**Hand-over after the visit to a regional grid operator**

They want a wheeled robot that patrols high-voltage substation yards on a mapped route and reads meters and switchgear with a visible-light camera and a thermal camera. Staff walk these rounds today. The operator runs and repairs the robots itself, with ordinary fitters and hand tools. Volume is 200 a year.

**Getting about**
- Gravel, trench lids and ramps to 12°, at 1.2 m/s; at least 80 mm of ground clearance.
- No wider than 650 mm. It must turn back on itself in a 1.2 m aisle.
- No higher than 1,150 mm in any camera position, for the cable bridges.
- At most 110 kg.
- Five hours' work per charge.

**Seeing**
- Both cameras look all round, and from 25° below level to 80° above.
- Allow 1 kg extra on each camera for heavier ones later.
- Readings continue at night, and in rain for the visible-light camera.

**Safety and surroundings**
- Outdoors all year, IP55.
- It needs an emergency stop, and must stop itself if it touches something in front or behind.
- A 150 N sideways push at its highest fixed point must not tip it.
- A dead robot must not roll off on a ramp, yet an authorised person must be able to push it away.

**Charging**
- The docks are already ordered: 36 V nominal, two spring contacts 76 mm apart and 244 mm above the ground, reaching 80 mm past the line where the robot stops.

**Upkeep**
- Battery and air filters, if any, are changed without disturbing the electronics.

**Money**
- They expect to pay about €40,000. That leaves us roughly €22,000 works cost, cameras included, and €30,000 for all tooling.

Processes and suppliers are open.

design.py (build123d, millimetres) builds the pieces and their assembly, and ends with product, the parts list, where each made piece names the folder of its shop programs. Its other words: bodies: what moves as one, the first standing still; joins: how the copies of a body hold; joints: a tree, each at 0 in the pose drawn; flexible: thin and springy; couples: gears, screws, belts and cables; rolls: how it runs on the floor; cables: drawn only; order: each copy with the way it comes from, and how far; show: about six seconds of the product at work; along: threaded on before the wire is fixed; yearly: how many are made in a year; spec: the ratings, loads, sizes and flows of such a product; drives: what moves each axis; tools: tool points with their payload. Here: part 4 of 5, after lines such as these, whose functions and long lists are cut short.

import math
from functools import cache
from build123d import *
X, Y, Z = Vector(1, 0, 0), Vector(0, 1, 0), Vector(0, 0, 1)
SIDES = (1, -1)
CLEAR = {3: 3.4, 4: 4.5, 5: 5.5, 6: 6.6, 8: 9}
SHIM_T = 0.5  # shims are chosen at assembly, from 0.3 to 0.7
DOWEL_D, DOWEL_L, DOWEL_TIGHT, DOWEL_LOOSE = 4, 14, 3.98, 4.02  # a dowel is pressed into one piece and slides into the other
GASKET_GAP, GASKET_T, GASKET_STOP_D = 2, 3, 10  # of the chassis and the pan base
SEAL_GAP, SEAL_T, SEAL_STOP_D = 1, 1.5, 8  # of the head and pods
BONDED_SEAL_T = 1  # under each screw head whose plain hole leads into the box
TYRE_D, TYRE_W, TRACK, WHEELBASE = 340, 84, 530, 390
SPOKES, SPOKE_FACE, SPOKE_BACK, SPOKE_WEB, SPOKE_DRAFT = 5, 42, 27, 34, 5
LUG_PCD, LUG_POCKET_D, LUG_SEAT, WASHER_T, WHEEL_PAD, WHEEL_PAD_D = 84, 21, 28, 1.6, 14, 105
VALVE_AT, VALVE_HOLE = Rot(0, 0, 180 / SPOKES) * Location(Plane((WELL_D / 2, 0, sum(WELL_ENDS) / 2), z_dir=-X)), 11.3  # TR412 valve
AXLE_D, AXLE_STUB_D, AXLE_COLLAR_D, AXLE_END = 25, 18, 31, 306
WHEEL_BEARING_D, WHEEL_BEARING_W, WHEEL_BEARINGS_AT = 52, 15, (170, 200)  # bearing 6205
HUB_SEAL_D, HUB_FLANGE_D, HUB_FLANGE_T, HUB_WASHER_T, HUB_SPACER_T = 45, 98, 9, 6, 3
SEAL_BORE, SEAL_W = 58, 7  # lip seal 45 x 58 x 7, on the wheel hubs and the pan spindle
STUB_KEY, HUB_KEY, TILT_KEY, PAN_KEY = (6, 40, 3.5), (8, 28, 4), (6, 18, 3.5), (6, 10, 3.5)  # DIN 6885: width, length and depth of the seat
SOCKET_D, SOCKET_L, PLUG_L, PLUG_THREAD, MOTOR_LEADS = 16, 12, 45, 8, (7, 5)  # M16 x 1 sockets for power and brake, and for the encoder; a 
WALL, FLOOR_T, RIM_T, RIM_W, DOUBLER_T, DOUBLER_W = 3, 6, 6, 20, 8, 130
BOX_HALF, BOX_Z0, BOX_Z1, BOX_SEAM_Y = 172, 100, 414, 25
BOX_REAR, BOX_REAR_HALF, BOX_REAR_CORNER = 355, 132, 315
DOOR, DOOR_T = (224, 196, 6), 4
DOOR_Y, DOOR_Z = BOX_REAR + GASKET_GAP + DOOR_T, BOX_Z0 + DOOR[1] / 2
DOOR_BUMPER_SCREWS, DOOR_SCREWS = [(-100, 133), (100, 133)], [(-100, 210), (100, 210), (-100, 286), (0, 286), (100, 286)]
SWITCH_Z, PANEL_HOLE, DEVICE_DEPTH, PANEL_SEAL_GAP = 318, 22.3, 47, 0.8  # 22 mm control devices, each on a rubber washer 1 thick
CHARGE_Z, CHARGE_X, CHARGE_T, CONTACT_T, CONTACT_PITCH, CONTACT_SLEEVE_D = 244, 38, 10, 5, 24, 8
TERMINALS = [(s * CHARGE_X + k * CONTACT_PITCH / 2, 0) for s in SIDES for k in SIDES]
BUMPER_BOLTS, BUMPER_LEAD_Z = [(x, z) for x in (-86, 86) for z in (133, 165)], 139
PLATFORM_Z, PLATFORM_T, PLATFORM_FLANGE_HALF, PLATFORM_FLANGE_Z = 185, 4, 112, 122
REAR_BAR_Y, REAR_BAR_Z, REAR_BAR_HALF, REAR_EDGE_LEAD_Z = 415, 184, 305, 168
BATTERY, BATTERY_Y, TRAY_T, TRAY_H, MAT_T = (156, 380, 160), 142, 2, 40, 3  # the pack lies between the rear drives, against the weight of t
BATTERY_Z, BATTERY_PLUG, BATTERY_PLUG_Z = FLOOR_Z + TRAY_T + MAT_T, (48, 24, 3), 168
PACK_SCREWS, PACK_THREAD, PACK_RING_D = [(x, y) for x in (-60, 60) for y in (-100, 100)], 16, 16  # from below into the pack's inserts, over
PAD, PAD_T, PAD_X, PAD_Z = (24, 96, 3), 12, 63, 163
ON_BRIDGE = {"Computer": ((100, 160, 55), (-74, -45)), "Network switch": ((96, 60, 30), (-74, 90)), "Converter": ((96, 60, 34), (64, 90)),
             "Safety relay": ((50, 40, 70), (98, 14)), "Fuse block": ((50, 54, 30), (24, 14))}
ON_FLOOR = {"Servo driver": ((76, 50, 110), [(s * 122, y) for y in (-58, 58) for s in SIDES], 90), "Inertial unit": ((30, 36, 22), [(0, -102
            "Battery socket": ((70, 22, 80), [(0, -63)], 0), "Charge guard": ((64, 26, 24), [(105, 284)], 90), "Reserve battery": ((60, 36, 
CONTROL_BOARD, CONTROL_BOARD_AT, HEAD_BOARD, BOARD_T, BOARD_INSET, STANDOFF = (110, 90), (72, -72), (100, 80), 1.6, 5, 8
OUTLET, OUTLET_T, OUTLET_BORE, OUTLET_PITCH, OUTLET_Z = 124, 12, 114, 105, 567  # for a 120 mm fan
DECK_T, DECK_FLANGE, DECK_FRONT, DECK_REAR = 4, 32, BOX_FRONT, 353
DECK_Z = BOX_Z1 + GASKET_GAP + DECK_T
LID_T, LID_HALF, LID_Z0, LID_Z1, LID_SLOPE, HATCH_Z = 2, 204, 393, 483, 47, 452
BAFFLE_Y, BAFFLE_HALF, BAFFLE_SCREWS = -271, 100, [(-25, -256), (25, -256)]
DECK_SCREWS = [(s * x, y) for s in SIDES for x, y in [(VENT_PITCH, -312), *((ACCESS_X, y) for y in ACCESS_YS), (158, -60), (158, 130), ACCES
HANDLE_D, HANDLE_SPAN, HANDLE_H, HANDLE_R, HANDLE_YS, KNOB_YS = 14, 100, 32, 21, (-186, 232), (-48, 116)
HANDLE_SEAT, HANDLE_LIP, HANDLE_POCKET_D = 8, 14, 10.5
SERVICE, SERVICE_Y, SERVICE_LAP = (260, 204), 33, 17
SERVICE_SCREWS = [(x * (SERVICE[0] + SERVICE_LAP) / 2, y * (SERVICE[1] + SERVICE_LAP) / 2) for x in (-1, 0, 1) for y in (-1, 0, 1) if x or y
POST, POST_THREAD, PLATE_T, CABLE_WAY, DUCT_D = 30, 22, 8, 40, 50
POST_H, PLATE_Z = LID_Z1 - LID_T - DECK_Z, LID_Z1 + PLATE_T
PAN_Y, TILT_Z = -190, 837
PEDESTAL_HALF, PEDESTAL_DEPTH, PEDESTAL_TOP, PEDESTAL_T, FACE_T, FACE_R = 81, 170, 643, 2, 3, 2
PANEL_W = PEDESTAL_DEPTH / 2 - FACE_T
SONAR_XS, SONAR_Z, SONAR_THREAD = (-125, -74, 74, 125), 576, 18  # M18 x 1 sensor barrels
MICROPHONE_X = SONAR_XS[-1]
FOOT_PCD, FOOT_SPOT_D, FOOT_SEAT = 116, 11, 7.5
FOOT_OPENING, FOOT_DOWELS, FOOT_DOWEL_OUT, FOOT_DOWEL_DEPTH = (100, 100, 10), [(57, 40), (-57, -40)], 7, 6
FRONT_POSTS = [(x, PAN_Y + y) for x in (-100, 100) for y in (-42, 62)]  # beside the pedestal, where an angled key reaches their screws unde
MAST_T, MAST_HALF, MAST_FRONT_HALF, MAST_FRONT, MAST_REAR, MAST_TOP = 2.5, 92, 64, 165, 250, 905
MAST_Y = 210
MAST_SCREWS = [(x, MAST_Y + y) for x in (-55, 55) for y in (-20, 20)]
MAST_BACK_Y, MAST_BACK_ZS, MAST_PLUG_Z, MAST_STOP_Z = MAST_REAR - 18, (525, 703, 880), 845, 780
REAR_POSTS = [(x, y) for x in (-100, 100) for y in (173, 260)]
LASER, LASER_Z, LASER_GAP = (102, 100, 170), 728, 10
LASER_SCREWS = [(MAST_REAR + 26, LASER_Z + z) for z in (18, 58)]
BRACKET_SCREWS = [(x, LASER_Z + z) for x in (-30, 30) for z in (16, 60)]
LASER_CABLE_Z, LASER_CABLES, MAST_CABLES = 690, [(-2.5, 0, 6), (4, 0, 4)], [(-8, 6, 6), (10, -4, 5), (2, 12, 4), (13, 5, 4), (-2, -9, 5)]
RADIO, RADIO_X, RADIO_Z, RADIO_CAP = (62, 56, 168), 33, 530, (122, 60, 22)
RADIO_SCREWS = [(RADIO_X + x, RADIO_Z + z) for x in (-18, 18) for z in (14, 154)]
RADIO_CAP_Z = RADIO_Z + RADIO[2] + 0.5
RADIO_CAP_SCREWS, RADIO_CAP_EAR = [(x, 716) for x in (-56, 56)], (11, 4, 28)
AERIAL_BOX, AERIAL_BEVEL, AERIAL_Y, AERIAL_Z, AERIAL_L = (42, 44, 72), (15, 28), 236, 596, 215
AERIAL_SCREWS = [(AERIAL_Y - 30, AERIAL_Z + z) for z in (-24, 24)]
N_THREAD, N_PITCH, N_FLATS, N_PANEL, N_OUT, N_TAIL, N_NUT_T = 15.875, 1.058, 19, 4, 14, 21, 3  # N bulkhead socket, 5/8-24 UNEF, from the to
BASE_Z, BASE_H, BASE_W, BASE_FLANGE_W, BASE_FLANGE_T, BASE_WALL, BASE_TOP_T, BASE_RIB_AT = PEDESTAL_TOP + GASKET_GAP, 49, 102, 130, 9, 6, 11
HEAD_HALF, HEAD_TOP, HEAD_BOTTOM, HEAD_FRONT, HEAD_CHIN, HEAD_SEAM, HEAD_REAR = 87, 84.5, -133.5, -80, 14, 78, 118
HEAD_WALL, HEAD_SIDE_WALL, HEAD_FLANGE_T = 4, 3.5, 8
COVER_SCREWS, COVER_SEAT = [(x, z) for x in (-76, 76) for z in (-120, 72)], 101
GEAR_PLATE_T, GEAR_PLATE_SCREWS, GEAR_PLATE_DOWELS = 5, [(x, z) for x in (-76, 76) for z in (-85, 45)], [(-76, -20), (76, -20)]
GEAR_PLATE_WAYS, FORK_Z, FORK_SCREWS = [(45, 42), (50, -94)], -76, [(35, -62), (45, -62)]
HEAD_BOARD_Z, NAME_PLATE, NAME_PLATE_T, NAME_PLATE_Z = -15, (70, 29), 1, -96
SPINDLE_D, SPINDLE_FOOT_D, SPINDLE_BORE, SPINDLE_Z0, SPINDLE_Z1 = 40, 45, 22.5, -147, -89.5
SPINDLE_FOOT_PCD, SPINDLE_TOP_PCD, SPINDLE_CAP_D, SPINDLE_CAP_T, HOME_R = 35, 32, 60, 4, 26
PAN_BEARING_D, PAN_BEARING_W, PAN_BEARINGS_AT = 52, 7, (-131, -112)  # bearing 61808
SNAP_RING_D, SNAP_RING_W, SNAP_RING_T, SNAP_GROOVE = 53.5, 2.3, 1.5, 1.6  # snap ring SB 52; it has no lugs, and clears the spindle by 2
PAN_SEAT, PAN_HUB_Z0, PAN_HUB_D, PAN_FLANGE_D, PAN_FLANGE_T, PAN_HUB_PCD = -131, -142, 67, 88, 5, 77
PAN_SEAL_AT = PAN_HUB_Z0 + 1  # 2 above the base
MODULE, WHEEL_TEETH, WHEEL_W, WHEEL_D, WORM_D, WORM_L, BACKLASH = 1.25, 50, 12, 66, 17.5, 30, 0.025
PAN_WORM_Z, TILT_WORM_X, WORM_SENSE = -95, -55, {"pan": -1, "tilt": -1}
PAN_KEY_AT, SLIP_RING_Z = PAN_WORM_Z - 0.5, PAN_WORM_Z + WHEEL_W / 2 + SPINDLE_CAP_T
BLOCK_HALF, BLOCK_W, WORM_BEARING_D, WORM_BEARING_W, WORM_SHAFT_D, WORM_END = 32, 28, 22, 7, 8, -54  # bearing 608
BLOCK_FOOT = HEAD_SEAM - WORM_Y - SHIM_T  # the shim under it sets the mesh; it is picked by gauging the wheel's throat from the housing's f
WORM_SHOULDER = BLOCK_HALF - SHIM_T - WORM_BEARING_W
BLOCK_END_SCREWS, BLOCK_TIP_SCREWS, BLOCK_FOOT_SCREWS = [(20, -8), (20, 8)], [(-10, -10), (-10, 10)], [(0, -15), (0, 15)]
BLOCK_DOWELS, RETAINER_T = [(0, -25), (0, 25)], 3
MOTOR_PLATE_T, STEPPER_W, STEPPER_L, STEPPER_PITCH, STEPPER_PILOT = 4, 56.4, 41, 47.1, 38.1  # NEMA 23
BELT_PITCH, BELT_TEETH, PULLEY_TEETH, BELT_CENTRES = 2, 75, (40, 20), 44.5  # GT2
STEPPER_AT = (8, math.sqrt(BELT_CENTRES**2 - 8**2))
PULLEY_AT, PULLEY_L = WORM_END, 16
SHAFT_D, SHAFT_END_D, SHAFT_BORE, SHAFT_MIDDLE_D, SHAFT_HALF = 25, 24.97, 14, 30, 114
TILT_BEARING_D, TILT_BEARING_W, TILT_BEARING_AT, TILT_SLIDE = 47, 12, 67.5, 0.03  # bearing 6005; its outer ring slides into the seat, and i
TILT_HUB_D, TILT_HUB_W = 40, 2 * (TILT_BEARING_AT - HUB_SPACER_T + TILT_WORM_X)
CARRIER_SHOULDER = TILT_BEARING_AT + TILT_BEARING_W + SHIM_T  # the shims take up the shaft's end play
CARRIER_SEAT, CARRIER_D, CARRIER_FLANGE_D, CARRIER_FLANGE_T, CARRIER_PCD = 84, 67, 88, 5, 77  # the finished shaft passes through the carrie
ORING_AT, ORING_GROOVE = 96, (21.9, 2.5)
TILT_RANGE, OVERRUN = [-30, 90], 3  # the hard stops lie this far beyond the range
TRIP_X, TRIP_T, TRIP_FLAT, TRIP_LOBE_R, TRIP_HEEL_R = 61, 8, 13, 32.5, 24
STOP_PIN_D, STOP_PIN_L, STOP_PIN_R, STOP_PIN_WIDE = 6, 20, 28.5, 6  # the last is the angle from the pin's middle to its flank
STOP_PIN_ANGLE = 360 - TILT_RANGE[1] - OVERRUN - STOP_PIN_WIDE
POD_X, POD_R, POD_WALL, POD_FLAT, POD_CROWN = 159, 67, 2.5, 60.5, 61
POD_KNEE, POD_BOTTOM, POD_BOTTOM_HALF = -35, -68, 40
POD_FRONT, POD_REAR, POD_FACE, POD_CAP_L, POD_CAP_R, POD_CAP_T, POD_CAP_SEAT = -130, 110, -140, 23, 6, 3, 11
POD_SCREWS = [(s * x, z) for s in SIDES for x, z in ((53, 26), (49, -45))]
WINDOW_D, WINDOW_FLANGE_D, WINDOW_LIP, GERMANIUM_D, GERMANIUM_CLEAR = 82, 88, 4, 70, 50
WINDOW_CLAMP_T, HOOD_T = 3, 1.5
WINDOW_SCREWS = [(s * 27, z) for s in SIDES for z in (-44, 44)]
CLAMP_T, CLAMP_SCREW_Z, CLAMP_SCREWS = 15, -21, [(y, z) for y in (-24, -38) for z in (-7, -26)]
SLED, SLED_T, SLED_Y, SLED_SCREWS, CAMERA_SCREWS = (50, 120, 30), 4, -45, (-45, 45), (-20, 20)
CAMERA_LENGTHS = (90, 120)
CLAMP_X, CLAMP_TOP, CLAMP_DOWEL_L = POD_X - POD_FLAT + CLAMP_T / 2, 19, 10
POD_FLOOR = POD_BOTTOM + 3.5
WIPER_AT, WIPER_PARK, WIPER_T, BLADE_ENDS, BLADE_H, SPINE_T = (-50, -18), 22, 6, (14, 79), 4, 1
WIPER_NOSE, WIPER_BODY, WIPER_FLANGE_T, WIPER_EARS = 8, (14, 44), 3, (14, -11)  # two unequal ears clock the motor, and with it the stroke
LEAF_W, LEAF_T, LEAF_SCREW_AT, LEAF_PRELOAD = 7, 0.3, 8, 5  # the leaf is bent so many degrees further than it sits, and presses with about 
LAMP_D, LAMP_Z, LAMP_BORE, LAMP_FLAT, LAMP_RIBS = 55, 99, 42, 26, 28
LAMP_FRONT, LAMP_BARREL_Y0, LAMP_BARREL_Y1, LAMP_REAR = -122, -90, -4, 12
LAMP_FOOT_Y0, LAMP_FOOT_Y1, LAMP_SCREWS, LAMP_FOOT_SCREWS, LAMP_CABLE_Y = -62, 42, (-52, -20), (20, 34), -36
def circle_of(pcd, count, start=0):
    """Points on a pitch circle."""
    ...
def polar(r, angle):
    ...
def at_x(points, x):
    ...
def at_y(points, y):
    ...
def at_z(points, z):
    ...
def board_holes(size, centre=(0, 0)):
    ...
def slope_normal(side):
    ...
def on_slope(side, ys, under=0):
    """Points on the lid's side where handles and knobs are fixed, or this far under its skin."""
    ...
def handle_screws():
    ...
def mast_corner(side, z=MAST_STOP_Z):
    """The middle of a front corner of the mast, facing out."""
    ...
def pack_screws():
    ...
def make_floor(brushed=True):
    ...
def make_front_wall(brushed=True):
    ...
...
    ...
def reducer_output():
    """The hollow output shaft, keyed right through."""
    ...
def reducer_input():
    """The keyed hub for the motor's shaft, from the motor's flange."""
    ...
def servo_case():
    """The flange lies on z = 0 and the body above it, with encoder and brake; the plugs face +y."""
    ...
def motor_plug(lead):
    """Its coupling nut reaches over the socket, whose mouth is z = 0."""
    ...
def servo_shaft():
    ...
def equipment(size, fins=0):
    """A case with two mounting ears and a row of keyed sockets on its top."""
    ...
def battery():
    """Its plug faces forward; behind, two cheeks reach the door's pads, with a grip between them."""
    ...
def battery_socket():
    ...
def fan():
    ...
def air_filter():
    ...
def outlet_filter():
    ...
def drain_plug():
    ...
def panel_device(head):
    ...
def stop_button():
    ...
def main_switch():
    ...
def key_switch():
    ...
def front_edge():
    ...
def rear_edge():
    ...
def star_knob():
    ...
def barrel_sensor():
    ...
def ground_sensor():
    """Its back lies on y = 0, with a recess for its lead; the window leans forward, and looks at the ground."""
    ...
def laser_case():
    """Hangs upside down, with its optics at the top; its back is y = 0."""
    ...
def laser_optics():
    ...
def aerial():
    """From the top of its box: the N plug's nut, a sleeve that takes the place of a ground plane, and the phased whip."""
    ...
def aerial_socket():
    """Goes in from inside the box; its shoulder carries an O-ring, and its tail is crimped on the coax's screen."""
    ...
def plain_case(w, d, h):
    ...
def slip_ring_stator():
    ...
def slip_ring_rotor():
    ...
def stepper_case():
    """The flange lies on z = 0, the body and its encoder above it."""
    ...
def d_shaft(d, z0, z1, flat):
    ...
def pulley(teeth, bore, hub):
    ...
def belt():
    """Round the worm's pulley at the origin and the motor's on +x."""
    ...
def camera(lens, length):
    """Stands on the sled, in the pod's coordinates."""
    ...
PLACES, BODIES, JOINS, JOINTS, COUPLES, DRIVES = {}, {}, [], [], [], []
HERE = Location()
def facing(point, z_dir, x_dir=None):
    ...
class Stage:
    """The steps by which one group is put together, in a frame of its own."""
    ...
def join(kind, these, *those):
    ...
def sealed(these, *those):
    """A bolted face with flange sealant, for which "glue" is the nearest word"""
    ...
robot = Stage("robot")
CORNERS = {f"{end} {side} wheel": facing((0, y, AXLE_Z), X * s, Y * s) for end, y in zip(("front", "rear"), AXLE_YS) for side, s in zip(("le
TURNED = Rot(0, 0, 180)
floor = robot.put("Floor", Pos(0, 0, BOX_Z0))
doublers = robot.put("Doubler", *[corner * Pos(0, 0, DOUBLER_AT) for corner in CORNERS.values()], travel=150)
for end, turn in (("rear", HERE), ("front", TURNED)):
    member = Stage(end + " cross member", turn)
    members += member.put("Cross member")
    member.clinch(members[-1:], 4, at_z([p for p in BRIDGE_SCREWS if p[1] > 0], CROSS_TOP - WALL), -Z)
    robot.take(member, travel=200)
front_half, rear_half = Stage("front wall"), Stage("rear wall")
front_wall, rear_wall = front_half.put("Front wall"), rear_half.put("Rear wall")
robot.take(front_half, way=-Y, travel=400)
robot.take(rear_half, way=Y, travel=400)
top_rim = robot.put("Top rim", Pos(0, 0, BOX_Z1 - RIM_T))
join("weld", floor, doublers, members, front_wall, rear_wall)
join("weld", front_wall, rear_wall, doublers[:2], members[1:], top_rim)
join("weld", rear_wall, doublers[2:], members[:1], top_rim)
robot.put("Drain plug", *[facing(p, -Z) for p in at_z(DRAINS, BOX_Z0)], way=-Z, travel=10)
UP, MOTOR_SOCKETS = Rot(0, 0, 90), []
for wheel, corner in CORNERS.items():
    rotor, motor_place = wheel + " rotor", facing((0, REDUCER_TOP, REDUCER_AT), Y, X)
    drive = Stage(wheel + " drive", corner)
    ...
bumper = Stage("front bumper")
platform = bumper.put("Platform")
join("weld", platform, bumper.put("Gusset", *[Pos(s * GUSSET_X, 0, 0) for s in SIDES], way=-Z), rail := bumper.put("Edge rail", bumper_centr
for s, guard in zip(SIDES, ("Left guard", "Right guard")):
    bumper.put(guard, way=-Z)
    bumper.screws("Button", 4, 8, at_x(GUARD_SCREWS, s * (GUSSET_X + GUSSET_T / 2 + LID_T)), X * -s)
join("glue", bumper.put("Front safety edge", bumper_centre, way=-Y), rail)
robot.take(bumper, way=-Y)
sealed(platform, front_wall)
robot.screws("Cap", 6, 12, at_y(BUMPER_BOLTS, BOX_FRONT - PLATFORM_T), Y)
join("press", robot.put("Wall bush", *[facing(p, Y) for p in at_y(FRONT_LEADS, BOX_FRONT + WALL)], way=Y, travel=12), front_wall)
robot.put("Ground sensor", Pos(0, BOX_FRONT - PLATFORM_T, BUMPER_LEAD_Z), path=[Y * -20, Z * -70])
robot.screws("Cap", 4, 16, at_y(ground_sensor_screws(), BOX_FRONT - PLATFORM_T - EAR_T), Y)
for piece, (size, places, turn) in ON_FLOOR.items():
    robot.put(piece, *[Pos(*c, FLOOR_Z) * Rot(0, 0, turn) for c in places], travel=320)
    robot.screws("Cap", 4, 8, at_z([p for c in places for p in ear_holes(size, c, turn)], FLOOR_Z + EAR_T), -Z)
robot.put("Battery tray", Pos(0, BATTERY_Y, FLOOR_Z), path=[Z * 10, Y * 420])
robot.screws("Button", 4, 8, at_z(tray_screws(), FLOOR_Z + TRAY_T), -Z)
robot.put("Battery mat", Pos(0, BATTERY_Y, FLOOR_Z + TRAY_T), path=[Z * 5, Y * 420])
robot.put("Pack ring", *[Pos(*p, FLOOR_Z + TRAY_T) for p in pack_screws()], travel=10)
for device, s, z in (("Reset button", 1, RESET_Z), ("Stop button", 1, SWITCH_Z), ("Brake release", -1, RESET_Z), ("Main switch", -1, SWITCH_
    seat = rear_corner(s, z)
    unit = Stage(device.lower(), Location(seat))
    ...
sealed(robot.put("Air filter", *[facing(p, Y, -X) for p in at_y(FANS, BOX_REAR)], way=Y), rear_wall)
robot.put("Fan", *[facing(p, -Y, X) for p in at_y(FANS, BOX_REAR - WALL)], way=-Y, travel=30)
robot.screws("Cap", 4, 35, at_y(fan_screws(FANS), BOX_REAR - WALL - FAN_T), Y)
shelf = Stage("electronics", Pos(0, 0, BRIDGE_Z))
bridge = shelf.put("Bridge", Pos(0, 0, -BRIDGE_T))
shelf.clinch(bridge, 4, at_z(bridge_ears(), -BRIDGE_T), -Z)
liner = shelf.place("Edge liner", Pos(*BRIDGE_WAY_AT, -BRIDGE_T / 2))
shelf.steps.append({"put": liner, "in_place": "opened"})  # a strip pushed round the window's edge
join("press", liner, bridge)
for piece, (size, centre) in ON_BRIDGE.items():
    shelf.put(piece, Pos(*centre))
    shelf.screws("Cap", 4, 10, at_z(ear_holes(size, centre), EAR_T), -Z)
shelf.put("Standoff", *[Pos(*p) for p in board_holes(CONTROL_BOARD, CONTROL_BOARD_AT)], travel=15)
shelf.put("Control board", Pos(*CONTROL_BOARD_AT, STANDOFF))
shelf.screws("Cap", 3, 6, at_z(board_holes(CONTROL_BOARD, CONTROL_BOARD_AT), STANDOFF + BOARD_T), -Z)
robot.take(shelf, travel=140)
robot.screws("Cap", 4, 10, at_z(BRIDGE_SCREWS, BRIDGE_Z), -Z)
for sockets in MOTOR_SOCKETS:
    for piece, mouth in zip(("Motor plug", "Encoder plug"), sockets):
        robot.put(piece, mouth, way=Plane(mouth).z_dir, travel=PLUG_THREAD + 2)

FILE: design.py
# The battery, and its door with rear bumper and docking contacts
robot.put("Battery", Pos(0, BATTERY_Y, BATTERY_Z), way=Y, travel=430)
door = Stage("battery door")
door_plate = door.put("Battery door")
door.clinch(door_plate, 4, at_y(charge_screws(), DOOR_Y - DOOR_T), -Y)
join("weld", rear_bumper := door.put("Rear bumper", way=Y), door_plate)
join("glue", door.put("Rear safety edge", Pos(0, REAR_BAR_Y, REAR_BAR_Z - 1), way=Y), rear_bumper)
join("press", door.put("Wall bush", facing((0, DOOR_Y - DOOR_T, BUMPER_LEAD_Z), -Y), way=-Y, travel=12), door_plate)
join("glue", door.put("Battery pad", *[facing((s * PAD_X, DOOR_Y - DOOR_T, PAD_Z), -Y, X) for s in SIDES], way=-Y), door_plate)
door.gasket("Charge gasket", facing((0, DOOR_Y, CHARGE_Z), Y, X), "Gasket stop", at_y(charge_screws(), DOOR_Y), Y, door_plate)
dock = Stage("docking contacts", facing((0, DOOR_Y + GASKET_GAP, CHARGE_Z), Y, X))
insulator = dock.put("Charge insulator")
dock.put("Contact sleeve", *[Pos(*p) for p in TERMINALS], travel=15)  # the screws clamp metal on metal, and no plastic
sealed(insulator, dock.put("Charge contact", *[Pos(s * CHARGE_X, 0, CHARGE_T) for s in SIDES]))
dock.screws("Countersunk", 5, 30, at_z(TERMINALS, CHARGE_T + CONTACT_T), -Z)
for z in (0, -5.7):  # the lead's ring lug goes under the second washer
    dock.put("Washer M5", *[facing(p, -Z) for p in at_z(TERMINALS, z)], way=-Z, travel=20)
    dock.put("Nut M5", *[facing(p, -Z) for p in at_z(TERMINALS, z - 1)], way=-Z, travel=20)
door.take(dock, way=Y)
door.screws("Cap", 4, 20, at_y(charge_screws(), DOOR_Y + GASKET_GAP + CHARGE_T), -Y)
robot.gasket("Door gasket", HERE, "Gasket stop", at_y(DOOR_SCREWS + DOOR_BUMPER_SCREWS, BOX_REAR), Y, rear_wall)
robot.take(door, way=Y)
robot.screws("Cap", 6, 16, at_y(DOOR_SCREWS, DOOR_Y), -Y)
robot.screws("Cap", 6, 18, at_y(DOOR_BUMPER_SCREWS, DOOR_Y + WALL), -Y)
robot.put("Bonded seal M8", *[facing(p, -Z) for p in at_z(pack_screws(), BOX_Z0)], way=-Z, travel=10)  # the door's pads have pushed the pack home, over these holes
robot.screws("Button", 8, 25, at_z(pack_screws(), BOX_Z0 - BONDED_SEAL_T), Z)

# Pan cartridge
HEAD = Pos(0, PAN_Y, TILT_Z)
pan = Stage("pan cartridge", HEAD, "head")
pan_hub = pan.put("Pan hub")
bearings = [pan.bearing("Pan bearing", Pos(0, 0, PAN_BEARINGS_AT[1]), "chassis", "head", way=-Z)]
pan.put("Pan spacer", Pos(0, 0, PAN_BEARINGS_AT[0] + PAN_BEARING_W), way=-Z, body="chassis")
bearings.append(pan.bearing("Pan bearing", Pos(0, 0, PAN_BEARINGS_AT[0]), "chassis", "head", way=-Z))
join("snap", pan.put("Pan snap ring", Pos(0, 0, PAN_BEARINGS_AT[0] - SNAP_RING_T), way=-Z), pan_hub)
join("press", pan.put("Pan seal", Pos(0, 0, PAN_SEAL_AT), way=-Z), pan_hub)
spindle = pan.put("Pan spindle", way=-Z, body="chassis")
for inner, outer in bearings:
    JOINS += [[inner, spindle[0], "press"], [outer, pan_hub[0], "press"]]
pan.put("Pan wheel spacer", Pos(0, 0, PAN_BEARINGS_AT[1] + PAN_BEARING_W), body="chassis")
join("press", pan.put("Pan key", Pos(SPINDLE_D / 2 - PAN_KEY[2], 0, PAN_KEY_AT), way=X, travel=20, body="chassis"), spindle)
pan_wheel = pan.put("Pan wheel", Pos(0, 0, PAN_WORM_Z), body="chassis")
spindle_cap = pan.put("Spindle cap", Pos(0, 0, SLIP_RING_Z - SPINDLE_CAP_T), body="chassis")
pan.screws("Countersunk", 4, 12, at_z(circle_of(SPINDLE_TOP_PCD, 3, 60), SLIP_RING_Z), -Z, "chassis")
pan.step(pan.place("Slip ring stator", Pos(0, 0, SLIP_RING_Z), body="chassis") + pan.place("Slip ring rotor", Pos(0, 0, SLIP_RING_Z)))
pan.screws("Button", 3, 6, at_z(circle_of(SPINDLE_TOP_PCD, 3), SLIP_RING_Z + 3), -Z, "chassis")
join("glue", pan.put("Home magnet", Pos(HOME_R, 0, SLIP_RING_Z), body="chassis"), spindle_cap)

# Tilt housing with its shaft
head = Stage("head", HEAD, "head")
tilt_housing = head.put("Tilt housing")
join("glue", head.put("Name plate", facing((0, HEAD_FRONT, NAME_PLATE_Z), -Y, X), way=-Y), tilt_housing)
head.take(pan, way=-Z, travel=80)
sealed(pan_hub, tilt_housing)
head.screws("Countersunk", 4, 12, at_z(circle_of(PAN_HUB_PCD, 6), PAN_SEAT - PAN_FLANGE_T), Z)
join("press", head.put("Dowel", *[facing(p, Y) for p in at_y(GEAR_PLATE_DOWELS, HEAD_SEAM - HEAD_FLANGE_T)], way=Y, travel=20), tilt_housing)
shaft = Stage("tilt shaft", HEAD * facing((0, 0, 0), X, Z), "pods")  # built on the bench, where each bearing is pressed on by its inner ring
tilt_shaft = shaft.put("Tilt shaft")
join("press", shaft.put("Tilt key", Pos(SHAFT_D / 2 - TILT_KEY[2], 0, TILT_WORM_X), way=X, travel=10), tilt_shaft)
tilt_wheel = shaft.put("Tilt wheel", Pos(0, 0, TILT_WORM_X), way=-Z, travel=75)
shaft.put("Hub spacer", Pos(0, 0, -TILT_BEARING_AT), way=-Z)
shaft.put("Trip ring", Pos(0, 0, TRIP_X) * Rot(0, 0, -90))
shaft.screws("Set", 4, 8, [(-SHAFT_MIDDLE_D / 2 - 8, 0, TRIP_X)], X)
bearings = {s: shaft.bearing("Tilt bearing", facing((0, 0, s * TILT_BEARING_AT), Z * s), "pods", "head", way=Z * s) for s in SIDES}
for s in (-1, 1):  # the carriers slide over the bearings, with a sleeve on the shaft's end to guard the seal's lip
    carrier_group = Stage(f"carrier {s:+}", HEAD * facing((0, 0, 0), X * s, Y), "head")
    carrier = carrier_group.put("Tilt carrier")
    join("press", carrier_group.put("Tilt seal", facing((0, 0, CARRIER_SHOULDER + SEAL_W + 0.5), -Z), way=-Z), carrier)
    carrier_group.put("Tilt shim", facing((0, 0, CARRIER_SHOULDER), -Z), way=-Z)
    if s > 0:
        stop_pin = carrier_group.put("Stop pin", Pos(*polar(STOP_PIN_R, STOP_PIN_ANGLE), TILT_BEARING_AT - STOP_PIN_L / 2), way=-Z, travel=20)
        join("press", stop_pin, carrier)
        head.take(shaft, way=X, travel=210)
    head.take(carrier_group, way=X * s)
    sealed(carrier, tilt_housing)
    inner, outer = bearings[s]
    JOINS += [[inner, tilt_shaft[0], "press"], [outer, carrier[0], "glue"]]
    head.screws("Countersunk", 4, 12, at_x(circle_of(CARRIER_PCD, 4, 45), s * (CARRIER_SEAT + CARRIER_FLANGE_T)), X * -s)
for s in SIDES:
    head.put("O-ring", facing((s * ORING_AT, 0, 0), X), way=X * s, travel=25, body="pods")
head.hinge("pan", "chassis", "head", (0, 0, PAN_SEAT), Z)
head.hinge("tilt", "head", "pods", (0, 0, 0), -X, range=TILT_RANGE)

# Gear plate with both worm drives and the head's board
gears = Stage("gear plate", HEAD, "head")
gears.put("Gear plate")
for axis, frame, wheel, rated, speed in zip(("pan", "tilt"), worm_frames(), (pan_wheel, tilt_wheel), (9, 12), (60, 30)):
    unit, worm_body, rotor = Stage(axis + " drive", HEAD * Location(frame), "head"), axis + " worm", axis + " rotor"
    worm_block = unit.put("Worm block")
    worm = unit.put("Worm", way=-Z, travel=90, body=worm_body)
    for s in SIDES:
        inner, outer = unit.bearing("Worm bearing", facing((0, 0, s * WORM_SHOULDER), Z * s), worm_body, "head", way=Z * s, travel=35)
        JOINS += [[inner, worm[0], "press"], [outer, worm_block[0], "press"]]
        unit.put("Worm shim", facing((0, 0, s * BLOCK_HALF), Z * -s), way=Z * s, travel=30)
    unit.put("Worm retainer", Pos(0, 0, BLOCK_HALF))
    unit.screws("Cap", 4, 10, at_z(BLOCK_END_SCREWS, BLOCK_HALF + RETAINER_T), -Z)
    unit.screws("Countersunk", 3, 8, at_z(BLOCK_TIP_SCREWS, BLOCK_HALF + RETAINER_T), -Z)
    unit.put("Motor plate", Pos(0, 0, -BLOCK_HALF - MOTOR_PLATE_T), way=-Z)
    unit.screws("Cap", 4, 12, at_z(BLOCK_END_SCREWS, -BLOCK_HALF - MOTOR_PLATE_T), Z)
    unit.screws("Countersunk", 3, 8, at_z(BLOCK_TIP_SCREWS, -BLOCK_HALF - MOTOR_PLATE_T), Z)
    seat = Pos(*STEPPER_AT, -BLOCK_HALF)
    motor = unit.step(unit.place("Head motor", seat) + unit.place("Head motor shaft", seat, body=rotor), travel=30)
    unit.screws("Cap", 4, 10, at_z(stepper_screws(), -BLOCK_HALF - MOTOR_PLATE_T), Z)
    driven = unit.put("Worm pulley", Pos(0, 0, PULLEY_AT), way=-Z, travel=25, body=worm_body)
    unit.screws("Set", 3, 6, [(WORM_SHAFT_D / 2 + 5.5, 0, PULLEY_AT + 3.5)], -X, worm_body)
    driver = unit.put("Motor pulley", Pos(*STEPPER_AT, PULLEY_AT), way=-Z, travel=25, body=rotor)
    unit.screws("Set", 3, 5, [(STEPPER_AT[0] + 6.35 / 2 + 4.5, STEPPER_AT[1], PULLEY_AT + 3.5)], -X, rotor)
    loop = unit.place("Belt", Pos(0, 0, PULLEY_AT + 11.5) * Rot(0, 0, math.degrees(math.atan2(STEPPER_AT[1], STEPPER_AT[0]))))
    unit.steps.append({"put": loop, "in_place": "wound"})  # slipped over both pulleys with the motor slack in its slots
    join("press", unit.put("Dowel", *[facing(p, -X) for p in at_x(BLOCK_DOWELS, BLOCK_FOOT + SHIM_T + GEAR_PLATE_T)], way=X, travel=20), worm_block)
    unit.put("Mesh shim", way=X, travel=15)
    gears.take(unit, way=-Y, travel=30)
    gears.screws("Cap", 5, 14, [frame.from_local_coords(p) for p in at_x(BLOCK_FOOT_SCREWS, BLOCK_FOOT + SHIM_T + GEAR_PLATE_T)], -Y)
    unit.hinge(worm_body, "head", worm_body, (0, 0, 0), Z)
    unit.hinge(rotor, "head", rotor, (*STEPPER_AT, 0), Z)
    COUPLES += [{"follows": worm_body, "drive": axis, "ratio": WORM_SENSE[axis] * WHEEL_TEETH, "between": worm + wheel},
                {"follows": rotor, "drive": worm_body, "between": driver + driven, "belt": loop[0]}]
    DRIVES.append({"joint": axis, "by": motor, "rated": rated, "peak": 17, "speed": speed})  # 0.41 N m at 1.5 A x 100 x 0.42 at rest; the worm locks itself
gears.put("Slip ring fork", way=-Y, travel=100)
gears.screws("Cap", 3, 8, at_y(FORK_SCREWS, HEAD_SEAM - WALL), Y)
gears.put("Pan sensor", Pos(HOME_R, 0, SLIP_RING_Z + 4.5), way=-Z, travel=30)
gears.put("Tilt sensor", facing((TRIP_X, TRIP_LOBE_R + 1, 0), Y), way=Y, travel=60)
plate_back, board_screws = HEAD_SEAM + GEAR_PLATE_T, board_holes(HEAD_BOARD, (0, HEAD_BOARD_Z))
gears.put("Sensor nut", Pos(HOME_R, 0, FORK_Z + WALL), travel=20)
gears.put("Sensor nut", facing((TRIP_X, plate_back, 0), Y, Z), way=Y, travel=20)
gears.put("Standoff", *[facing(p, Y) for p in at_y(board_screws, plate_back)], way=Y, travel=15)
gears.put("Head board", facing((0, plate_back + STANDOFF, HEAD_BOARD_Z), Y, -X), way=Y)
gears.screws("Cap", 3, 6, at_y(board_screws, plate_back + STANDOFF + BOARD_T), -Y)
head.take(gears, way=Y, travel=110)
head.screws("Cap", 4, 12, at_y(GEAR_PLATE_SCREWS, plate_back), -Y)
head.gasket("Cover gasket", Pos(0, HEAD_SEAM, 0), "Seal stop", at_y(COVER_SCREWS, HEAD_SEAM), Y, tilt_housing)
head.put("Rear cover", way=Y)
head.screws("Cap", 4, 30, at_y(COVER_SCREWS, COVER_SEAT), -Y)

# Pods: the thermal imager on the left, the zoom camera with wiper and lamp on the right
FRONT_FACE = facing((0, POD_FACE, 0), Y, X)
for s, kind in zip(SIDES, ("Thermal", "Camera")):
    frame = HEAD * Pos(s * POD_X, 0, 0)
    pod, sled, face = (Stage(f"{kind.lower()} {part}", frame, "pods") for part in ("pod", "sled", "bezel"))
    tube = pod.put(kind + " tube")
    clamp_x = s * (CLAMP_X - POD_X)
    grip = Stage(f"{kind.lower()} clamp", frame * Pos(clamp_x, 0, 0), "pods")
    clamp = grip.put("Pod clamp")
    join("press", grip.put("Clamp dowel", Pos(0, 0, CLAMP_TOP - CLAMP_DOWEL_L), travel=15), clamp)
    pod.take(grip, way=Y, travel=170)
    pod.screws("Countersunk", 5, 20, at_x(CLAMP_SCREWS, -s * POD_R), X * s)
    sled.put("Sled", Pos(0, SLED_Y, POD_FLOOR))
    sled.put("Thermal imager" if s > 0 else "Zoom camera")
    sled.screws("Cap", 4, 10, [(0, SLED_Y + y, POD_FLOOR + SLED[2] - SLED_T) for y in CAMERA_SCREWS], Z)
    pod.take(sled, way=-Y, travel=170)
    pod.screws("Countersunk", 4, 8, [(0, SLED_Y + y, POD_BOTTOM) for y in SLED_SCREWS], Z)
    join("glue", pod.put("Pod heater", Pos(0, 48, POD_FLOOR), way=Y, travel=100) + pod.put("Desiccant", Pos(0, 90, POD_FLOOR), way=Y), tube)
    front_plate = face.put(kind + " bezel")
    face.gasket("Pod gasket", Pos(0, POD_FRONT - SEAL_GAP + SEAL_T / 2, 0), "Seal stop", at_y(POD_SCREWS, POD_FRONT - SEAL_GAP), Y, front_plate)
    face.put("Window gasket", FRONT_FACE * Pos(0, 0, WINDOW_LIP), way=Y)
    pane = face.put("Germanium ring" if s > 0 else "Camera window", FRONT_FACE, way=Y)
    if s > 0:
        join("glue", face.put("Germanium window", FRONT_FACE * Pos(0, 0, window_corners()[1] - 2), way=Y), pane)  # bedded in silicone
    face.put("Window clamp", FRONT_FACE * Pos(0, 0, window_corners()[1]), way=Y)
    face.screws("Cap", 3, 8, at_y(WINDOW_SCREWS, POD_FRONT + WINDOW_CLAMP_T), -Y)
    if s < 0:
        pivot = facing((WIPER_AT[0], POD_FACE, WIPER_AT[1]), -Y, X)
        wiper = Stage("wiper", frame * pivot * Rot(0, 0, -WIPER_PARK), "wiper")
        motor = face.step(face.place("Wiper motor", pivot) + wiper.place("Wiper shaft", Rot(0, 0, -90)), way=Y, travel=25)
        sealed(motor[:1], front_plate)
        face.screws("Cap", 3, 8, at_y(wiper_screws(), POD_FRONT + WIPER_FLANGE_T), -Y)
        join("weld", wiper.put("Wiper leaf"), spine := wiper.put("Wiper spine", way=-Z, travel=10))
        join("glue", spine, wiper.put("Wiper blade", way=-Z, travel=10))
        wiper.put("Wiper arm", way=-Z, travel=15)
        wiper.screws("Button", 3, 6, [(0, LEAF_SCREW_AT, BLADE_H + WIPER_T + LEAF_T)], -Z)
        face.take(wiper, way=-Y)
        wiper.steps = face.steps
        wiper.screws("Set", 3, 4, [(0, -5.5, 7)], Y)
        wiper.hinge("wiper", "pods", "wiper", (0, 0, 0), -Z, range=[0, 90])
        DRIVES.append({"joint": "wiper", "by": motor, "rated": 0.2, "peak": 0.4, "speed": 180})
    pod.take(face, way=-Y)
    pod.screws("Cap", 4, 16, at_y(POD_SCREWS, POD_FACE + 4.5), Y)
    if s > 0:
        join("glue", pod.put("Hood"), tube)
    else:
        lamp = Stage("lamp", frame, "pods")
        on_axis = lambda y: facing((0, y, LAMP_Z), Y, X)
        barrel = lamp.put("Lamp barrel", Pos(0, 0, LAMP_Z))
        sealed(lamp.put("Lamp foot", way=-Z), tube)
        lamp.screws("Button", 4, 8, [(0, y, POD_R + 3) for y in LAMP_SCREWS], Z)
        join("press", lamp.put("Lamp sleeve", Pos(0, LAMP_CABLE_Y, POD_CROWN), way=-Z, travel=20), barrel)
        lamp_ring = lamp.put("Lamp ring", on_axis(LAMP_FRONT), way=-Y)
        join("glue", barrel, lamp_ring, lamp.put("Lamp cap", on_axis(LAMP_BARREL_Y1), way=Y))
        leds = lamp.place("LED module", on_axis(LAMP_FRONT + 1))
        lamp.step(leds + lamp.place("LED lens", *[on_axis(LAMP_FRONT + 1) * Pos(*p) for p in circle_of(25, 3, 70)]), way=-Y)
        join("glue", leds, lamp_ring)
        pod.take(lamp)
        pod.screws("Cap", 4, 12, [(0, y, LAMP_Z - LAMP_FLAT) for y in LAMP_FOOT_SCREWS], -Z)
    head.take(pod, way=X * s, travel=40)
    join("clamp", clamp, tilt_shaft)
    pod.steps = head.steps
    pod.screws("Cap", 5, 30, [(clamp_x, 19, CLAMP_SCREW_Z)], -Y)
    end = Stage(f"{kind.lower()} cap", frame * Pos(0, POD_REAR + SEAL_GAP, 0), "pods")
    end_cap = end.put("Pod cap")
    end.gasket("Pod gasket", Pos(0, -SEAL_T / 2, 0), "Seal stop", at_y(POD_SCREWS, 0), -Y, end_cap)
    pod.take(end, way=Y)
    pod.screws("Cap", 4, 20, at_y(POD_SCREWS, POD_REAR + SEAL_GAP + POD_CAP_SEAT), -Y)


def lid_on_posts(lid, plate, posts):
    """A lid, clamped between its top plate and four posts."""
    group = Stage(lid.lower())
    group.put(plate)
    group.put(lid, way=-Z, travel=100)
    group.put("Post", *[Pos(*p, DECK_Z) for p in posts], way=-Z)
    group.screws("Countersunk", 8, 25, at_z(posts, PLATE_Z), -Z)
    return group


# Pedestal on the front lid
front = Stage("pedestal")
lower_frame, upper_frame = (front.put("Pedestal frame", Pos(0, PAN_Y, z)) for z in (PLATE_Z, PEDESTAL_TOP - PLATE_T))
for end, piece, y in ((-1, "Pedestal front", FACE_T - PEDESTAL_DEPTH / 2), (1, "Pedestal back", PEDESTAL_DEPTH / 2)):
    half = Stage(piece.lower(), Pos(0, PAN_Y, 0))
    face = half.put(piece, Pos(0, y, 0))
    if end > 0:
        half.clinch(face, 4, at_y(outlet_screws(), y - FACE_T), -Y)
    for turn in (HERE, TURNED):
        side, wing = (half.put(panel, Pos(0, end * PANEL_W / 2, 0) * turn, way=Y * -end) for panel in ("Pedestal side", "Pedestal wing"))
        join("weld", side, wing, face, lower_frame)
        join("weld", wing, face, upper_frame)
    front.take(half, way=Y * end, travel=100)
    join("weld", face, lower_frame, upper_frame)
for panel in ("Pedestal side", "Pedestal wing"):  # the seam between the halves is welded shut
    JOINS += [[f"{panel}-{k}", f"{panel}-{k + 2}", "weld"] for k in (1, 2)]
join("press", front.put("Dowel", *[Pos(x, PAN_Y + y, PEDESTAL_TOP + FOOT_DOWEL_OUT - DOWEL_L) for x, y in FOOT_DOWELS], travel=20), upper_frame)
for x in SONAR_XS:
    seat = facing((x, PAN_Y - PEDESTAL_DEPTH / 2, SONAR_Z), -Y)
    front.step(front.place("Sonar", seat) + front.place("Sonar face", seat * Pos(0, 0, 1)), way=-Y, travel=45)
PEDESTAL_REAR = PAN_Y + PEDESTAL_DEPTH / 2
front.put("Microphone", facing((MICROPHONE_X, PEDESTAL_REAR, SONAR_Z), Y), way=Y, travel=45)
sealed(front.put("Outlet filter", facing((0, PEDESTAL_REAR, OUTLET_Z), Y, -X), way=Y), face)
front.screws("Cap", 4, 20, at_y(outlet_screws(), PEDESTAL_REAR + OUTLET_T), -Y)

# The pan base is screwed down from above while nothing stands over it; the head is then set on it, and screwed fast from below through the open pedestal
front.gasket("Base gasket", Pos(0, PAN_Y, PEDESTAL_TOP), "Gasket stop", at_z(pedestal_screws(), PEDESTAL_TOP), Z, upper_frame)
pan_base = front.put("Pan base", Pos(0, PAN_Y, BASE_Z), travel=20)
front.screws("Cap", 6, 18, at_z(pedestal_screws(), BASE_Z + FOOT_SEAT), -Z)
front.take(head, travel=40)
sealed(pan_base, spindle)

front.screws("Cap", 5, 16, [(x, PAN_Y + y, BASE_Z + BASE_H - BASE_TOP_T) for x, y in circle_of(SPINDLE_FOOT_PCD, 4, 45)], Z)
front.take(lid_on_posts("Front lid", "Pedestal plate", FRONT_POSTS), way=-Z)
front.screws("Cap", 6, 16, at_z(pedestal_screws(), LID_Z1 - LID_T), Z)

# Mast on the rear lid
mast = Stage("mast")
mast_foot = mast.put("Mast foot", Pos(0, 0, PLATE_Z))
shell = mast.put("Mast shell", way=-Y, travel=100)
mast.clinch(shell, 6, [(0, MAST_FRONT + MAST_T, MAST_PLUG_Z)], Y)
mast.clinch(shell, 4, at_y(RADIO_CAP_SCREWS, MAST_FRONT + MAST_T), Y)
for s in SIDES:
    mast.clinch(shell, 4, at_x(AERIAL_SCREWS, s * (MAST_HALF - MAST_T)), X * -s)
join("weld", shell, mast_foot, mast.put("Mast cap", Pos(0, 0, MAST_TOP - WALL)))
join("press", mast.put("Mast bush", Pos(0, MAST_Y, PLATE_Z + PLATE_T), travel=15), mast_foot)
mast.screws("Button", 6, 8, [(0, MAST_FRONT, MAST_PLUG_Z)], Y)
join("glue", mast.put("Radio", facing((RADIO_X, MAST_FRONT, RADIO_Z + RADIO[2] / 2), -Y, X), way=-Y), shell)
cover = Stage("radio case")
join("press", cover.put("Radio case", Pos(RADIO_X, MAST_FRONT, RADIO_Z)), cover.put("Insert M4", *[facing(p, Y) for p in at_y(RADIO_SCREWS, MAST_FRONT)], way=Y, travel=12))  # set in hot
mast.take(cover, way=-Y)
mast.screws("Cap", 4, 10, at_y(RADIO_SCREWS, MAST_FRONT + MAST_T), -Y)
mast.put("Radio cap", Pos(0, MAST_FRONT, RADIO_CAP_Z), way=-Y)
mast.screws("Button", 4, 10, at_y(RADIO_CAP_SCREWS, MAST_FRONT - RADIO_CAP_EAR[1]), Y)
for s, side in zip(SIDES, ("left", "right")):  # their nuts go on from behind, while the mast's back is open
    seat = mast_corner(s)
    unit = Stage(side + " mast stop", Location(seat))
    unit.put("Stop button")
    unit.put("Panel seal", facing((0, 0, PANEL_SEAL_GAP), -Z), way=-Z, travel=50)
    mast.take(unit, way=seat.z_dir, travel=50)
    mast.put("Panel nut", Location(seat) * Pos(0, 0, -MAST_T - 6), way=-seat.z_dir, travel=DEVICE_DEPTH + 1)
scanner = Stage("laser")
mast_back = scanner.put("Mast back")
scanner.clinch(mast_back, 5, at_y(BRACKET_SCREWS, MAST_REAR - WALL), -Y)
for s in SIDES:
    scanner.clinch(mast_back, 4, [(s * (MAST_HALF - MAST_T - WALL), MAST_BACK_Y, z) for z in MAST_BACK_ZS], X * -s)
join("press", scanner.put("Laser bush", facing((0, MAST_REAR, LASER_CABLE_Z), Y, X), way=Y, travel=10), mast_back)
scanner.put("Laser bracket", way=Y)
scanner.screws("Cap", 5, 10, at_y(BRACKET_SCREWS, MAST_REAR + WALL), -Y)
scanner.step(scanner.place("Laser scanner", Pos(0, MAST_REAR + LASER_GAP, LASER_Z)) + scanner.place("Laser optics", Pos(0, MAST_REAR + LASER_GAP + 61, LASER_Z)), way=Y)
for s in SIDES:
    scanner.screws("Button", 5, 10, at_x(LASER_SCREWS, s * (LASER[0] / 2 + WALL)), X * -s)
mast.take(scanner, way=Y)
for s, piece in zip(SIDES, ("Left aerial box", "Right aerial box")):
    mast.screws("Button", 4, 8, [(s * MAST_HALF, MAST_BACK_Y, z) for z in MAST_BACK_ZS], X * -s)
    join("press", mast.put("Aerial bush", facing((s * MAST_HALF, MAST_BACK_Y, AERIAL_Z - 10), X * s), way=X * s, travel=10), shell)
    foot, aerial_box = Pos(s * (MAST_HALF + AERIAL_BOX[0] / 2), AERIAL_Y, AERIAL_Z + AERIAL_BOX[2] / 2), Stage(piece.lower())
    aerial_box.put(piece, Pos(s * MAST_HALF, AERIAL_Y, AERIAL_Z))
    aerial_box.put("Aerial socket", foot, path=[Z * -26, X * -s * AERIAL_BOX[0]])
    aerial_box.put("Aerial nut", foot, travel=N_OUT + 2)
    mast.take(aerial_box, way=X * s)
    mast.screws("Button", 4, 10, at_x(AERIAL_SCREWS, s * (MAST_HALF + 4)), X * -s)
    mast.put("Aerial", foot, travel=15)
mast.take(lid_on_posts("Rear lid", "Mast plate", REAR_POSTS), way=-Z)
mast.screws("Cap", 6, 16, at_z(MAST_SCREWS, LID_Z1 - LID_T), Z)

# The deck with all that stands on it
top = Stage("deck")
deck = top.put("Deck")
for s in SIDES:
    top.clinch(deck, 6, on_slope(s, [*KNOB_YS, *handle_screws()], LID_T + DECK_T), -slope_normal(s))
join("glue", deck, top.put("Air duct", Pos(0, PAN_Y, DECK_Z)), top.put("Cable duct", Pos(0, MAST_Y, DECK_Z)))
top.put("Rain baffle", travel=70)
top.screws("Cap", 4, 8, at_z(BAFFLE_SCREWS, DECK_Z + LID_T), -Z)
top.take(front, travel=110)
top.take(mast, travel=110)
top.put("Bonded seal M8", *[facing(p, -Z) for p in at_z(FRONT_POSTS + REAR_POSTS, DECK_Z - DECK_T)], way=-Z, travel=10)
top.screws("Cap", 8, 25, at_z(FRONT_POSTS + REAR_POSTS, DECK_Z - DECK_T - BONDED_SEAL_T), Z)
for s in SIDES:
    top.put("Handle", *[facing(p, slope_normal(s), Y) for p in on_slope(s, HANDLE_YS)], way=slope_normal(s))
    top.screws("Cap", 6, 20, on_slope(s, handle_screws(), -HANDLE_SEAT), -slope_normal(s), travel=50)
robot.gasket("Deck gasket", Pos(0, 0, BOX_Z1), "Gasket stop", at_z(DECK_SCREWS, BOX_Z1), Z, top_rim)
robot.take(top, travel=60)
for s in SIDES:
    robot.screws("Cap", 5, 12, at_z([p for p in DECK_SCREWS if s * p[0] > 0], DECK_Z), -Z, travel=80)
service_screws = [(x, SERVICE_Y + y) for x, y in SERVICE_SCREWS]
robot.gasket("Service gasket", Pos(0, SERVICE_Y, DECK_Z), "Gasket stop", at_z(service_screws, DECK_Z), Z, deck, 100)
robot.put("Service plate", Pos(0, SERVICE_Y, DECK_Z + GASKET_GAP), travel=100)
robot.screws("Cap", 4, 8, at_z(service_screws, DECK_Z + GASKET_GAP + LID_T), -Z)
robot.put("Hatch", path=[Z * 45, X * 420])
for s in SIDES:
    robot.put("Star knob", *[facing(p, slope_normal(s), Y) for p in on_slope(s, KNOB_YS)], way=slope_normal(s), travel=15)

# Wheels
TYRES = []
for wheel, corner in CORNERS.items():
    rolling = Stage(wheel + " with tyre", corner * UP * Pos(0, 0, TRACK / 2), wheel)
    rim = rolling.put("Wheel")
    join("press", rolling.put("Valve", VALVE_AT, way=-Plane(VALVE_AT).z_dir, travel=30), rim)  # pulled in until its rubber snaps
    rubber = rolling.place("Tyre")
    rolling.steps.append({"put": rubber, "in_place": "opened"})  # levered over the rim, one side of its bead in the well
    join("press", rubber, rim)  # the air holds the beads on their seats
    robot.take(rolling, way=rolling.way(Z), travel=100)
    rolling.steps = robot.steps
    rolling.put("Washer M8", *[Pos(*p, LUG_SEAT) for p in circle_of(LUG_PCD, SPOKES)], travel=20)
    rolling.screws("Cap", 8, 25, at_z(circle_of(LUG_PCD, SPOKES), LUG_SEAT + WASHER_T), -Z)
    join("press", rolling.put("Wheel cap", Pos(0, 0, SPOKE_FACE), travel=15), rim)
    TYRES.append([wheel, rubber[0]])


def copies(piece, shape):
    return [place * shape for place in PLACES[piece]]


if __name__ == "__main__":
    assembly = Compound(children=[
        *copies("Floor", make_floor()),  # Floor
        *copies("Doubler", make_doubler()),  # Doubler
        *copies("Cross member", make_cross_member()),  # Cross member
        *copies("Clinch nut M4", clinch_nut(4)),  # Clinch nut M4
        *copies("Front wall", make_front_wall()),  # Front wall
        *copies("Rear wall", make_rear_wall()),  # Rear wall
        *copies("Clinch nut M6", clinch_nut(6)),  # Clinch nut M6
        *copies("Top rim", make_top_rim()),  # Top rim
        *copies("Drain plug", drain_plug()),  # Drain plug
        *copies("Edge liner", edge_liner()),  # Edge liner
        *copies("Reducer output", reducer_output()),  # Reducer output
        *copies("Reducer input", reducer_input()),  # Reducer input
        *copies("Reducer case", reducer_case()),  # Reducer case
        *copies("Wheel motor", servo_case()),  # Wheel motor
        *copies("Wheel motor shaft", servo_shaft()),  # Wheel motor shaft
        *copies("Motor plug", motor_plug(MOTOR_LEADS[0])),  # Motor plug
        *copies("Encoder plug", motor_plug(MOTOR_LEADS[1])),  # Encoder plug
        *copies("Bearing housing", make_bearing_housing()),  # Bearing housing
        *copies("Wheel bearing inner ring", ring(AXLE_D, 33.6, WHEEL_BEARING_W)),  # Wheel bearing inner ring
        *copies("Wheel bearing outer ring", ring(33.8, WHEEL_BEARING_D, WHEEL_BEARING_W)),  # Wheel bearing outer ring
        *copies("Axle", make_axle()),  # Axle
        *copies("Axle spacer", make_axle_spacer()),  # Axle spacer
        *copies("Circlip", circlip()),  # Circlip
        *copies("Hub spacer", make_hub_spacer()),  # Hub spacer
        *copies("Hub key", parallel_key(8, 7, HUB_KEY[1])),  # Hub key
        *copies("Reducer key", parallel_key(6, 6, 40)),  # Reducer key
        *copies("Axle seal", lip_seal(HUB_SEAL_D, SEAL_BORE)),  # Axle seal
        *copies("Bonded seal", ring(6.7, 11, BONDED_SEAL_T)),  # Bonded seal
        *copies("Bonded seal M8", ring(8.7, 14, BONDED_SEAL_T)),  # Bonded seal M8
        *copies("Hub", make_hub()),  # Hub
        *copies("Thrust washer", ring(17, 40, HUB_WASHER_T)),  # Thrust washer
        *copies("Locknut M16", nut(16, 24, 14.8, 4.8)),  # Locknut M16
        *copies("Platform", make_platform()),  # Platform
        *copies("Gusset", make_gusset()),  # Gusset
        *copies("Edge rail", make_edge_rail()),  # Edge rail
        *copies("Left guard", make_left_guard()),  # Left guard
        *copies("Right guard", make_right_guard()),  # Right guard
        *copies("Front safety edge", front_edge()),  # Front safety edge
        *copies("Ground sensor", ground_sensor()),  # Ground sensor
        *copies("Rear bumper", make_rear_bumper()),  # Rear bumper
        *copies("Rear safety edge", rear_edge()),  # Rear safety edge
        *copies("Wall bush", cable_bush(10, 2 * PLATFORM_T, [(0, 0, 4)])),  # Wall bush
        *copies("Stop button", stop_button()),  # Stop button
        *copies("Panel seal", ring(22, 29, 1)),  # Panel seal
        *copies("Panel nut", nut(22, 27, 6)),  # Panel nut
        *copies("Main switch", main_switch()),  # Main switch
        *copies("Reset button", panel_device([(22, 11), (22, 12.5, 1), (0, 12.5)])),  # Reset button
        *copies("Brake release", key_switch()),  # Brake release
        *copies("Battery door", make_battery_door()),  # Battery door
        *copies("Door gasket", make_door_gasket()),  # Door gasket
        *copies("Charge gasket", make_charge_gasket()),  # Charge gasket
        *copies("Gasket stop", ring(6.4, GASKET_STOP_D, GASKET_GAP)),  # Gasket stop
        *copies("Charge insulator", make_charge_insulator()),  # Charge insulator
        *copies("Charge contact", make_charge_contact()),  # Charge contact
        *copies("Contact sleeve", ring(5.3, CONTACT_SLEEVE_D, CHARGE_T)),  # Contact sleeve
        *copies("Washer M5", ring(5.3, 10, 1)),  # Washer M5
        *copies("Nut M5", nut(5, 8, 4.7)),  # Nut M5
        *copies("Fan", fan()),  # Fan
        *copies("Air filter", air_filter()),  # Air filter
        *copies("Outlet filter", outlet_filter()),  # Outlet filter
        *copies("Servo driver", equipment(ON_FLOOR["Servo driver"][0], fins=8)),  # Servo driver
        *copies("Inertial unit", equipment(ON_FLOOR["Inertial unit"][0])),  # Inertial unit
        *copies("Contactor", equipment(ON_FLOOR["Contactor"][0])),  # Contactor
        *copies("Charge guard", equipment(ON_FLOOR["Charge guard"][0])),  # Charge guard
        *copies("Reserve battery", equipment(ON_FLOOR["Reserve battery"][0])),  # Reserve battery
        *copies("Battery socket", battery_socket()),  # Battery socket
        *copies("Battery tray", make_battery_tray()),  # Battery tray
        *copies("Battery mat", make_battery_mat()),  # Battery mat
        *copies("Pack ring", ring(CLEAR[8], PACK_RING_D, MAT_T)),  # Pack ring
        *copies("Battery", battery()),  # Battery
        *copies("Bridge", make_bridge()),  # Bridge
        *copies("Battery pad", make_battery_pad()),  # Battery pad
        *copies("Computer", equipment(ON_BRIDGE["Computer"][0], fins=10)),  # Computer
        *copies("Network switch", equipment(ON_BRIDGE["Network switch"][0])),  # Network switch
        *copies("Converter", equipment(ON_BRIDGE["Converter"][0], fins=10)),  # Converter
        *copies("Safety relay", equipment(ON_BRIDGE["Safety relay"][0])),  # Safety relay
        *copies("Fuse block", equipment(ON_BRIDGE["Fuse block"][0])),  # Fuse block
        *copies("Standoff", standoff()),  # Standoff
        *copies("Control board", make_control_board()),  # Control board
        *copies("Pedestal frame", make_pedestal_frame()),  # Pedestal frame
        *copies("Pedestal side", make_pedestal_side()),  # Pedestal side
        *copies("Pedestal wing", make_pedestal_wing()),  # Pedestal wing
        *copies("Pedestal front", make_pedestal_front()),  # Pedestal front
        *copies("Pedestal back", make_pedestal_back()),  # Pedestal back
        *copies("Sonar", barrel_sensor()),  # Sonar
        *copies("Sonar face", ring(0, 17, 2)),  # Sonar face
        *copies("Microphone", barrel_sensor()),  # Microphone
        *copies("Pedestal plate", make_pedestal_plate()),  # Pedestal plate
        *copies("Front lid", make_front_lid()),  # Front lid
        *copies("Mast foot", make_mast_foot()),  # Mast foot
        *copies("Mast shell", make_mast_shell()),  # Mast shell
        *copies("Mast cap", make_mast_cap()),  # Mast cap
        *copies("Mast bush", cable_bush(CABLE_WAY, PLATE_T, MAST_CABLES)),  # Mast bush
        *copies("Radio", plain_case(34, 120, 30)),  # Radio
        *copies("Radio case", make_radio_case()),  # Radio case
        *copies("Insert M4", insert(4)),  # Insert M4
        *copies("Radio cap", make_radio_cap()),  # Radio cap
        *copies("Mast back", make_mast_back()),  # Mast back
        *copies("Clinch nut M5", clinch_nut(5)),  # Clinch nut M5
        *copies("Laser bush", cable_bush(16, WALL, LASER_CABLES)),  # Laser bush
        *copies("Laser bracket", make_laser_bracket()),  # Laser bracket
        *copies("Laser scanner", laser_case()),  # Laser scanner
        *copies("Laser optics", laser_optics()),  # Laser optics
        *copies("Aerial bush", cable_bush(9, WALL + MAST_T, [(0, 0, 3)])),  # Aerial bush
        *copies("Left aerial box", make_left_aerial_box()),  # Left aerial box
        *copies("Aerial socket", aerial_socket()),  # Aerial socket
        *copies("Aerial nut", nut(N_THREAD, N_FLATS, N_NUT_T)),  # Aerial nut
        *copies("Aerial", aerial()),  # Aerial
        *copies("Right aerial box", make_right_aerial_box()),  # Right aerial box
        *copies("Mast plate", make_mast_plate()),  # Mast plate
        *copies("Rear lid", make_rear_lid()),  # Rear lid
        *copies("Deck", make_deck()),  # Deck
        *copies("Cable duct", make_cable_duct()),  # Cable duct
        *copies("Air duct", make_air_duct()),  # Air duct
        *copies("Post", make_post()),  # Post
        *copies("Rain baffle", make_rain_baffle()),  # Rain baffle
        *copies("Handle", make_handle()),  # Handle
        *copies("Deck gasket", make_deck_gasket()),  # Deck gasket
        *copies("Service gasket", make_service_gasket()),  # Service gasket
        *copies("Service plate", make_service_plate()),  # Service plate
        *copies("Hatch", make_hatch()),  # Hatch
        *copies("Star knob", star_knob()),  # Star knob
        *copies("Pan hub", make_pan_hub()),  # Pan hub
        *copies("Pan bearing inner ring", ring(SPINDLE_D, 45.4, PAN_BEARING_W)),  # Pan bearing inner ring
        *copies("Pan bearing outer ring", ring(45.6, PAN_BEARING_D, PAN_BEARING_W)),  # Pan bearing outer ring
        *copies("Pan spacer", make_pan_spacer()),  # Pan spacer
        *copies("Pan snap ring", snap_ring()),  # Pan snap ring
        *copies("Pan seal", lip_seal(SPINDLE_FOOT_D, SEAL_BORE)),  # Pan seal
        *copies("Pan spindle", make_pan_spindle()),  # Pan spindle
        *copies("Dowel", ring(0, DOWEL_D, DOWEL_L)),  # Dowel
        *copies("Pan wheel spacer", make_pan_wheel_spacer()),  # Pan wheel spacer
        *copies("Pan key", parallel_key(6, 6, PAN_KEY[1])),  # Pan key
        *copies("Pan wheel", worm_wheel(SPINDLE_D, WHEEL_W)),  # Pan wheel
        *copies("Spindle cap", make_spindle_cap()),  # Spindle cap
        *copies("Slip ring stator", slip_ring_stator()),  # Slip ring stator
        *copies("Slip ring rotor", slip_ring_rotor()),  # Slip ring rotor
        *copies("Home magnet", ring(0, 6, 3)),  # Home magnet
        *copies("Tilt housing", make_tilt_housing()),  # Tilt housing
        *copies("Name plate", make_name_plate()),  # Name plate
        *copies("Tilt wheel", worm_wheel(SHAFT_D, TILT_HUB_W)),  # Tilt wheel
        *copies("Tilt shaft", make_tilt_shaft()),  # Tilt shaft
        *copies("Tilt key", parallel_key(6, 6, 18)),  # Tilt key
        *copies("Trip ring", make_trip_ring()),  # Trip ring
        *copies("Tilt carrier", make_tilt_carrier()),  # Tilt carrier
        *copies("Stop pin", ring(0, STOP_PIN_D, STOP_PIN_L)),  # Stop pin

        *copies("Tilt seal", lip_seal(SHAFT_D, 40)),  # Tilt seal
        *copies("Tilt shim", ring(37, TILT_BEARING_D - 0.2, SHIM_T)),  # Tilt shim
        *copies("Tilt bearing inner ring", ring(SHAFT_D, 32, TILT_BEARING_W)),  # Tilt bearing inner ring
        *copies("Tilt bearing outer ring", ring(32.2, TILT_BEARING_D, TILT_BEARING_W)),  # Tilt bearing outer ring
        *copies("O-ring", o_ring()),  # O-ring
        *copies("Gear plate", make_gear_plate()),  # Gear plate
        *copies("Worm block", make_worm_block()),  # Worm block
        *copies("Worm", make_worm()),  # Worm
        *copies("Worm bearing inner ring", ring(WORM_SHAFT_D, 12.5, WORM_BEARING_W)),  # Worm bearing inner ring
        *copies("Worm bearing outer ring", ring(12.7, WORM_BEARING_D, WORM_BEARING_W)),  # Worm bearing outer ring
        *copies("Worm shim", ring(16, WORM_BEARING_D - 0.2, SHIM_T)),  # Worm shim
        *copies("Worm retainer", make_worm_retainer()),  # Worm retainer
        *copies("Motor plate", make_motor_plate()),  # Motor plate
        *copies("Head motor", stepper_case()),  # Head motor
        *copies("Head motor shaft", d_shaft(6.35, -21, 30, (-21, -6))),  # Head motor shaft
        *copies("Worm pulley", pulley(PULLEY_TEETH[0], WORM_SHAFT_D, 20)),  # Worm pulley
        *copies("Motor pulley", pulley(PULLEY_TEETH[1], 6.35, 16)),  # Motor pulley
        *copies("Belt", belt()),  # Belt
        *copies("Mesh shim", make_mesh_shim()),  # Mesh shim
        *copies("Slip ring fork", make_slip_ring_fork()),  # Slip ring fork
        *copies("Pan sensor", ring(0, 8, 25)),  # Pan sensor
        *copies("Tilt sensor", ring(0, 8, 58)),  # Tilt sensor
        *copies("Sensor nut", nut(8, 13, 4)),  # Sensor nut
        *copies("Head board", make_head_board()),  # Head board
        *copies("Cover gasket", make_cover_gasket()),  # Cover gasket
        *copies("Seal stop", ring(4.3, SEAL_STOP_D, SEAL_GAP)),  # Seal stop
        *copies("Rear cover", make_rear_cover()),  # Rear cover
        *copies("Pan base", make_pan_base()),  # Pan base
        *copies("Thermal tube", make_thermal_tube()),  # Thermal tube
        *copies("Pod clamp", make_pod_clamp()),  # Pod clamp
        *copies("Clamp dowel", ring(0, DOWEL_D, CLAMP_DOWEL_L)),  # Clamp dowel
        *copies("Sled", make_sled()),  # Sled
        *copies("Thermal imager", camera(52, CAMERA_LENGTHS[0])),  # Thermal imager
        *copies("Pod heater", plain_case(40, 40, 6)),  # Pod heater
        *copies("Desiccant", plain_case(44, 24, 14)),  # Desiccant
        *copies("Thermal bezel", make_thermal_bezel()),  # Thermal bezel
        *copies("Window gasket", make_window_gasket()),  # Window gasket
        *copies("Germanium ring", make_germanium_ring()),  # Germanium ring
        *copies("Germanium window", ring(0, GERMANIUM_D, 2)),  # Germanium window
        *copies("Window clamp", make_window_clamp()),  # Window clamp
        *copies("Pod gasket", make_pod_gasket()),  # Pod gasket
        *copies("Hood", make_hood()),  # Hood
        *copies("Pod cap", make_pod_cap()),  # Pod cap
        *copies("Camera tube", make_camera_tube()),  # Camera tube
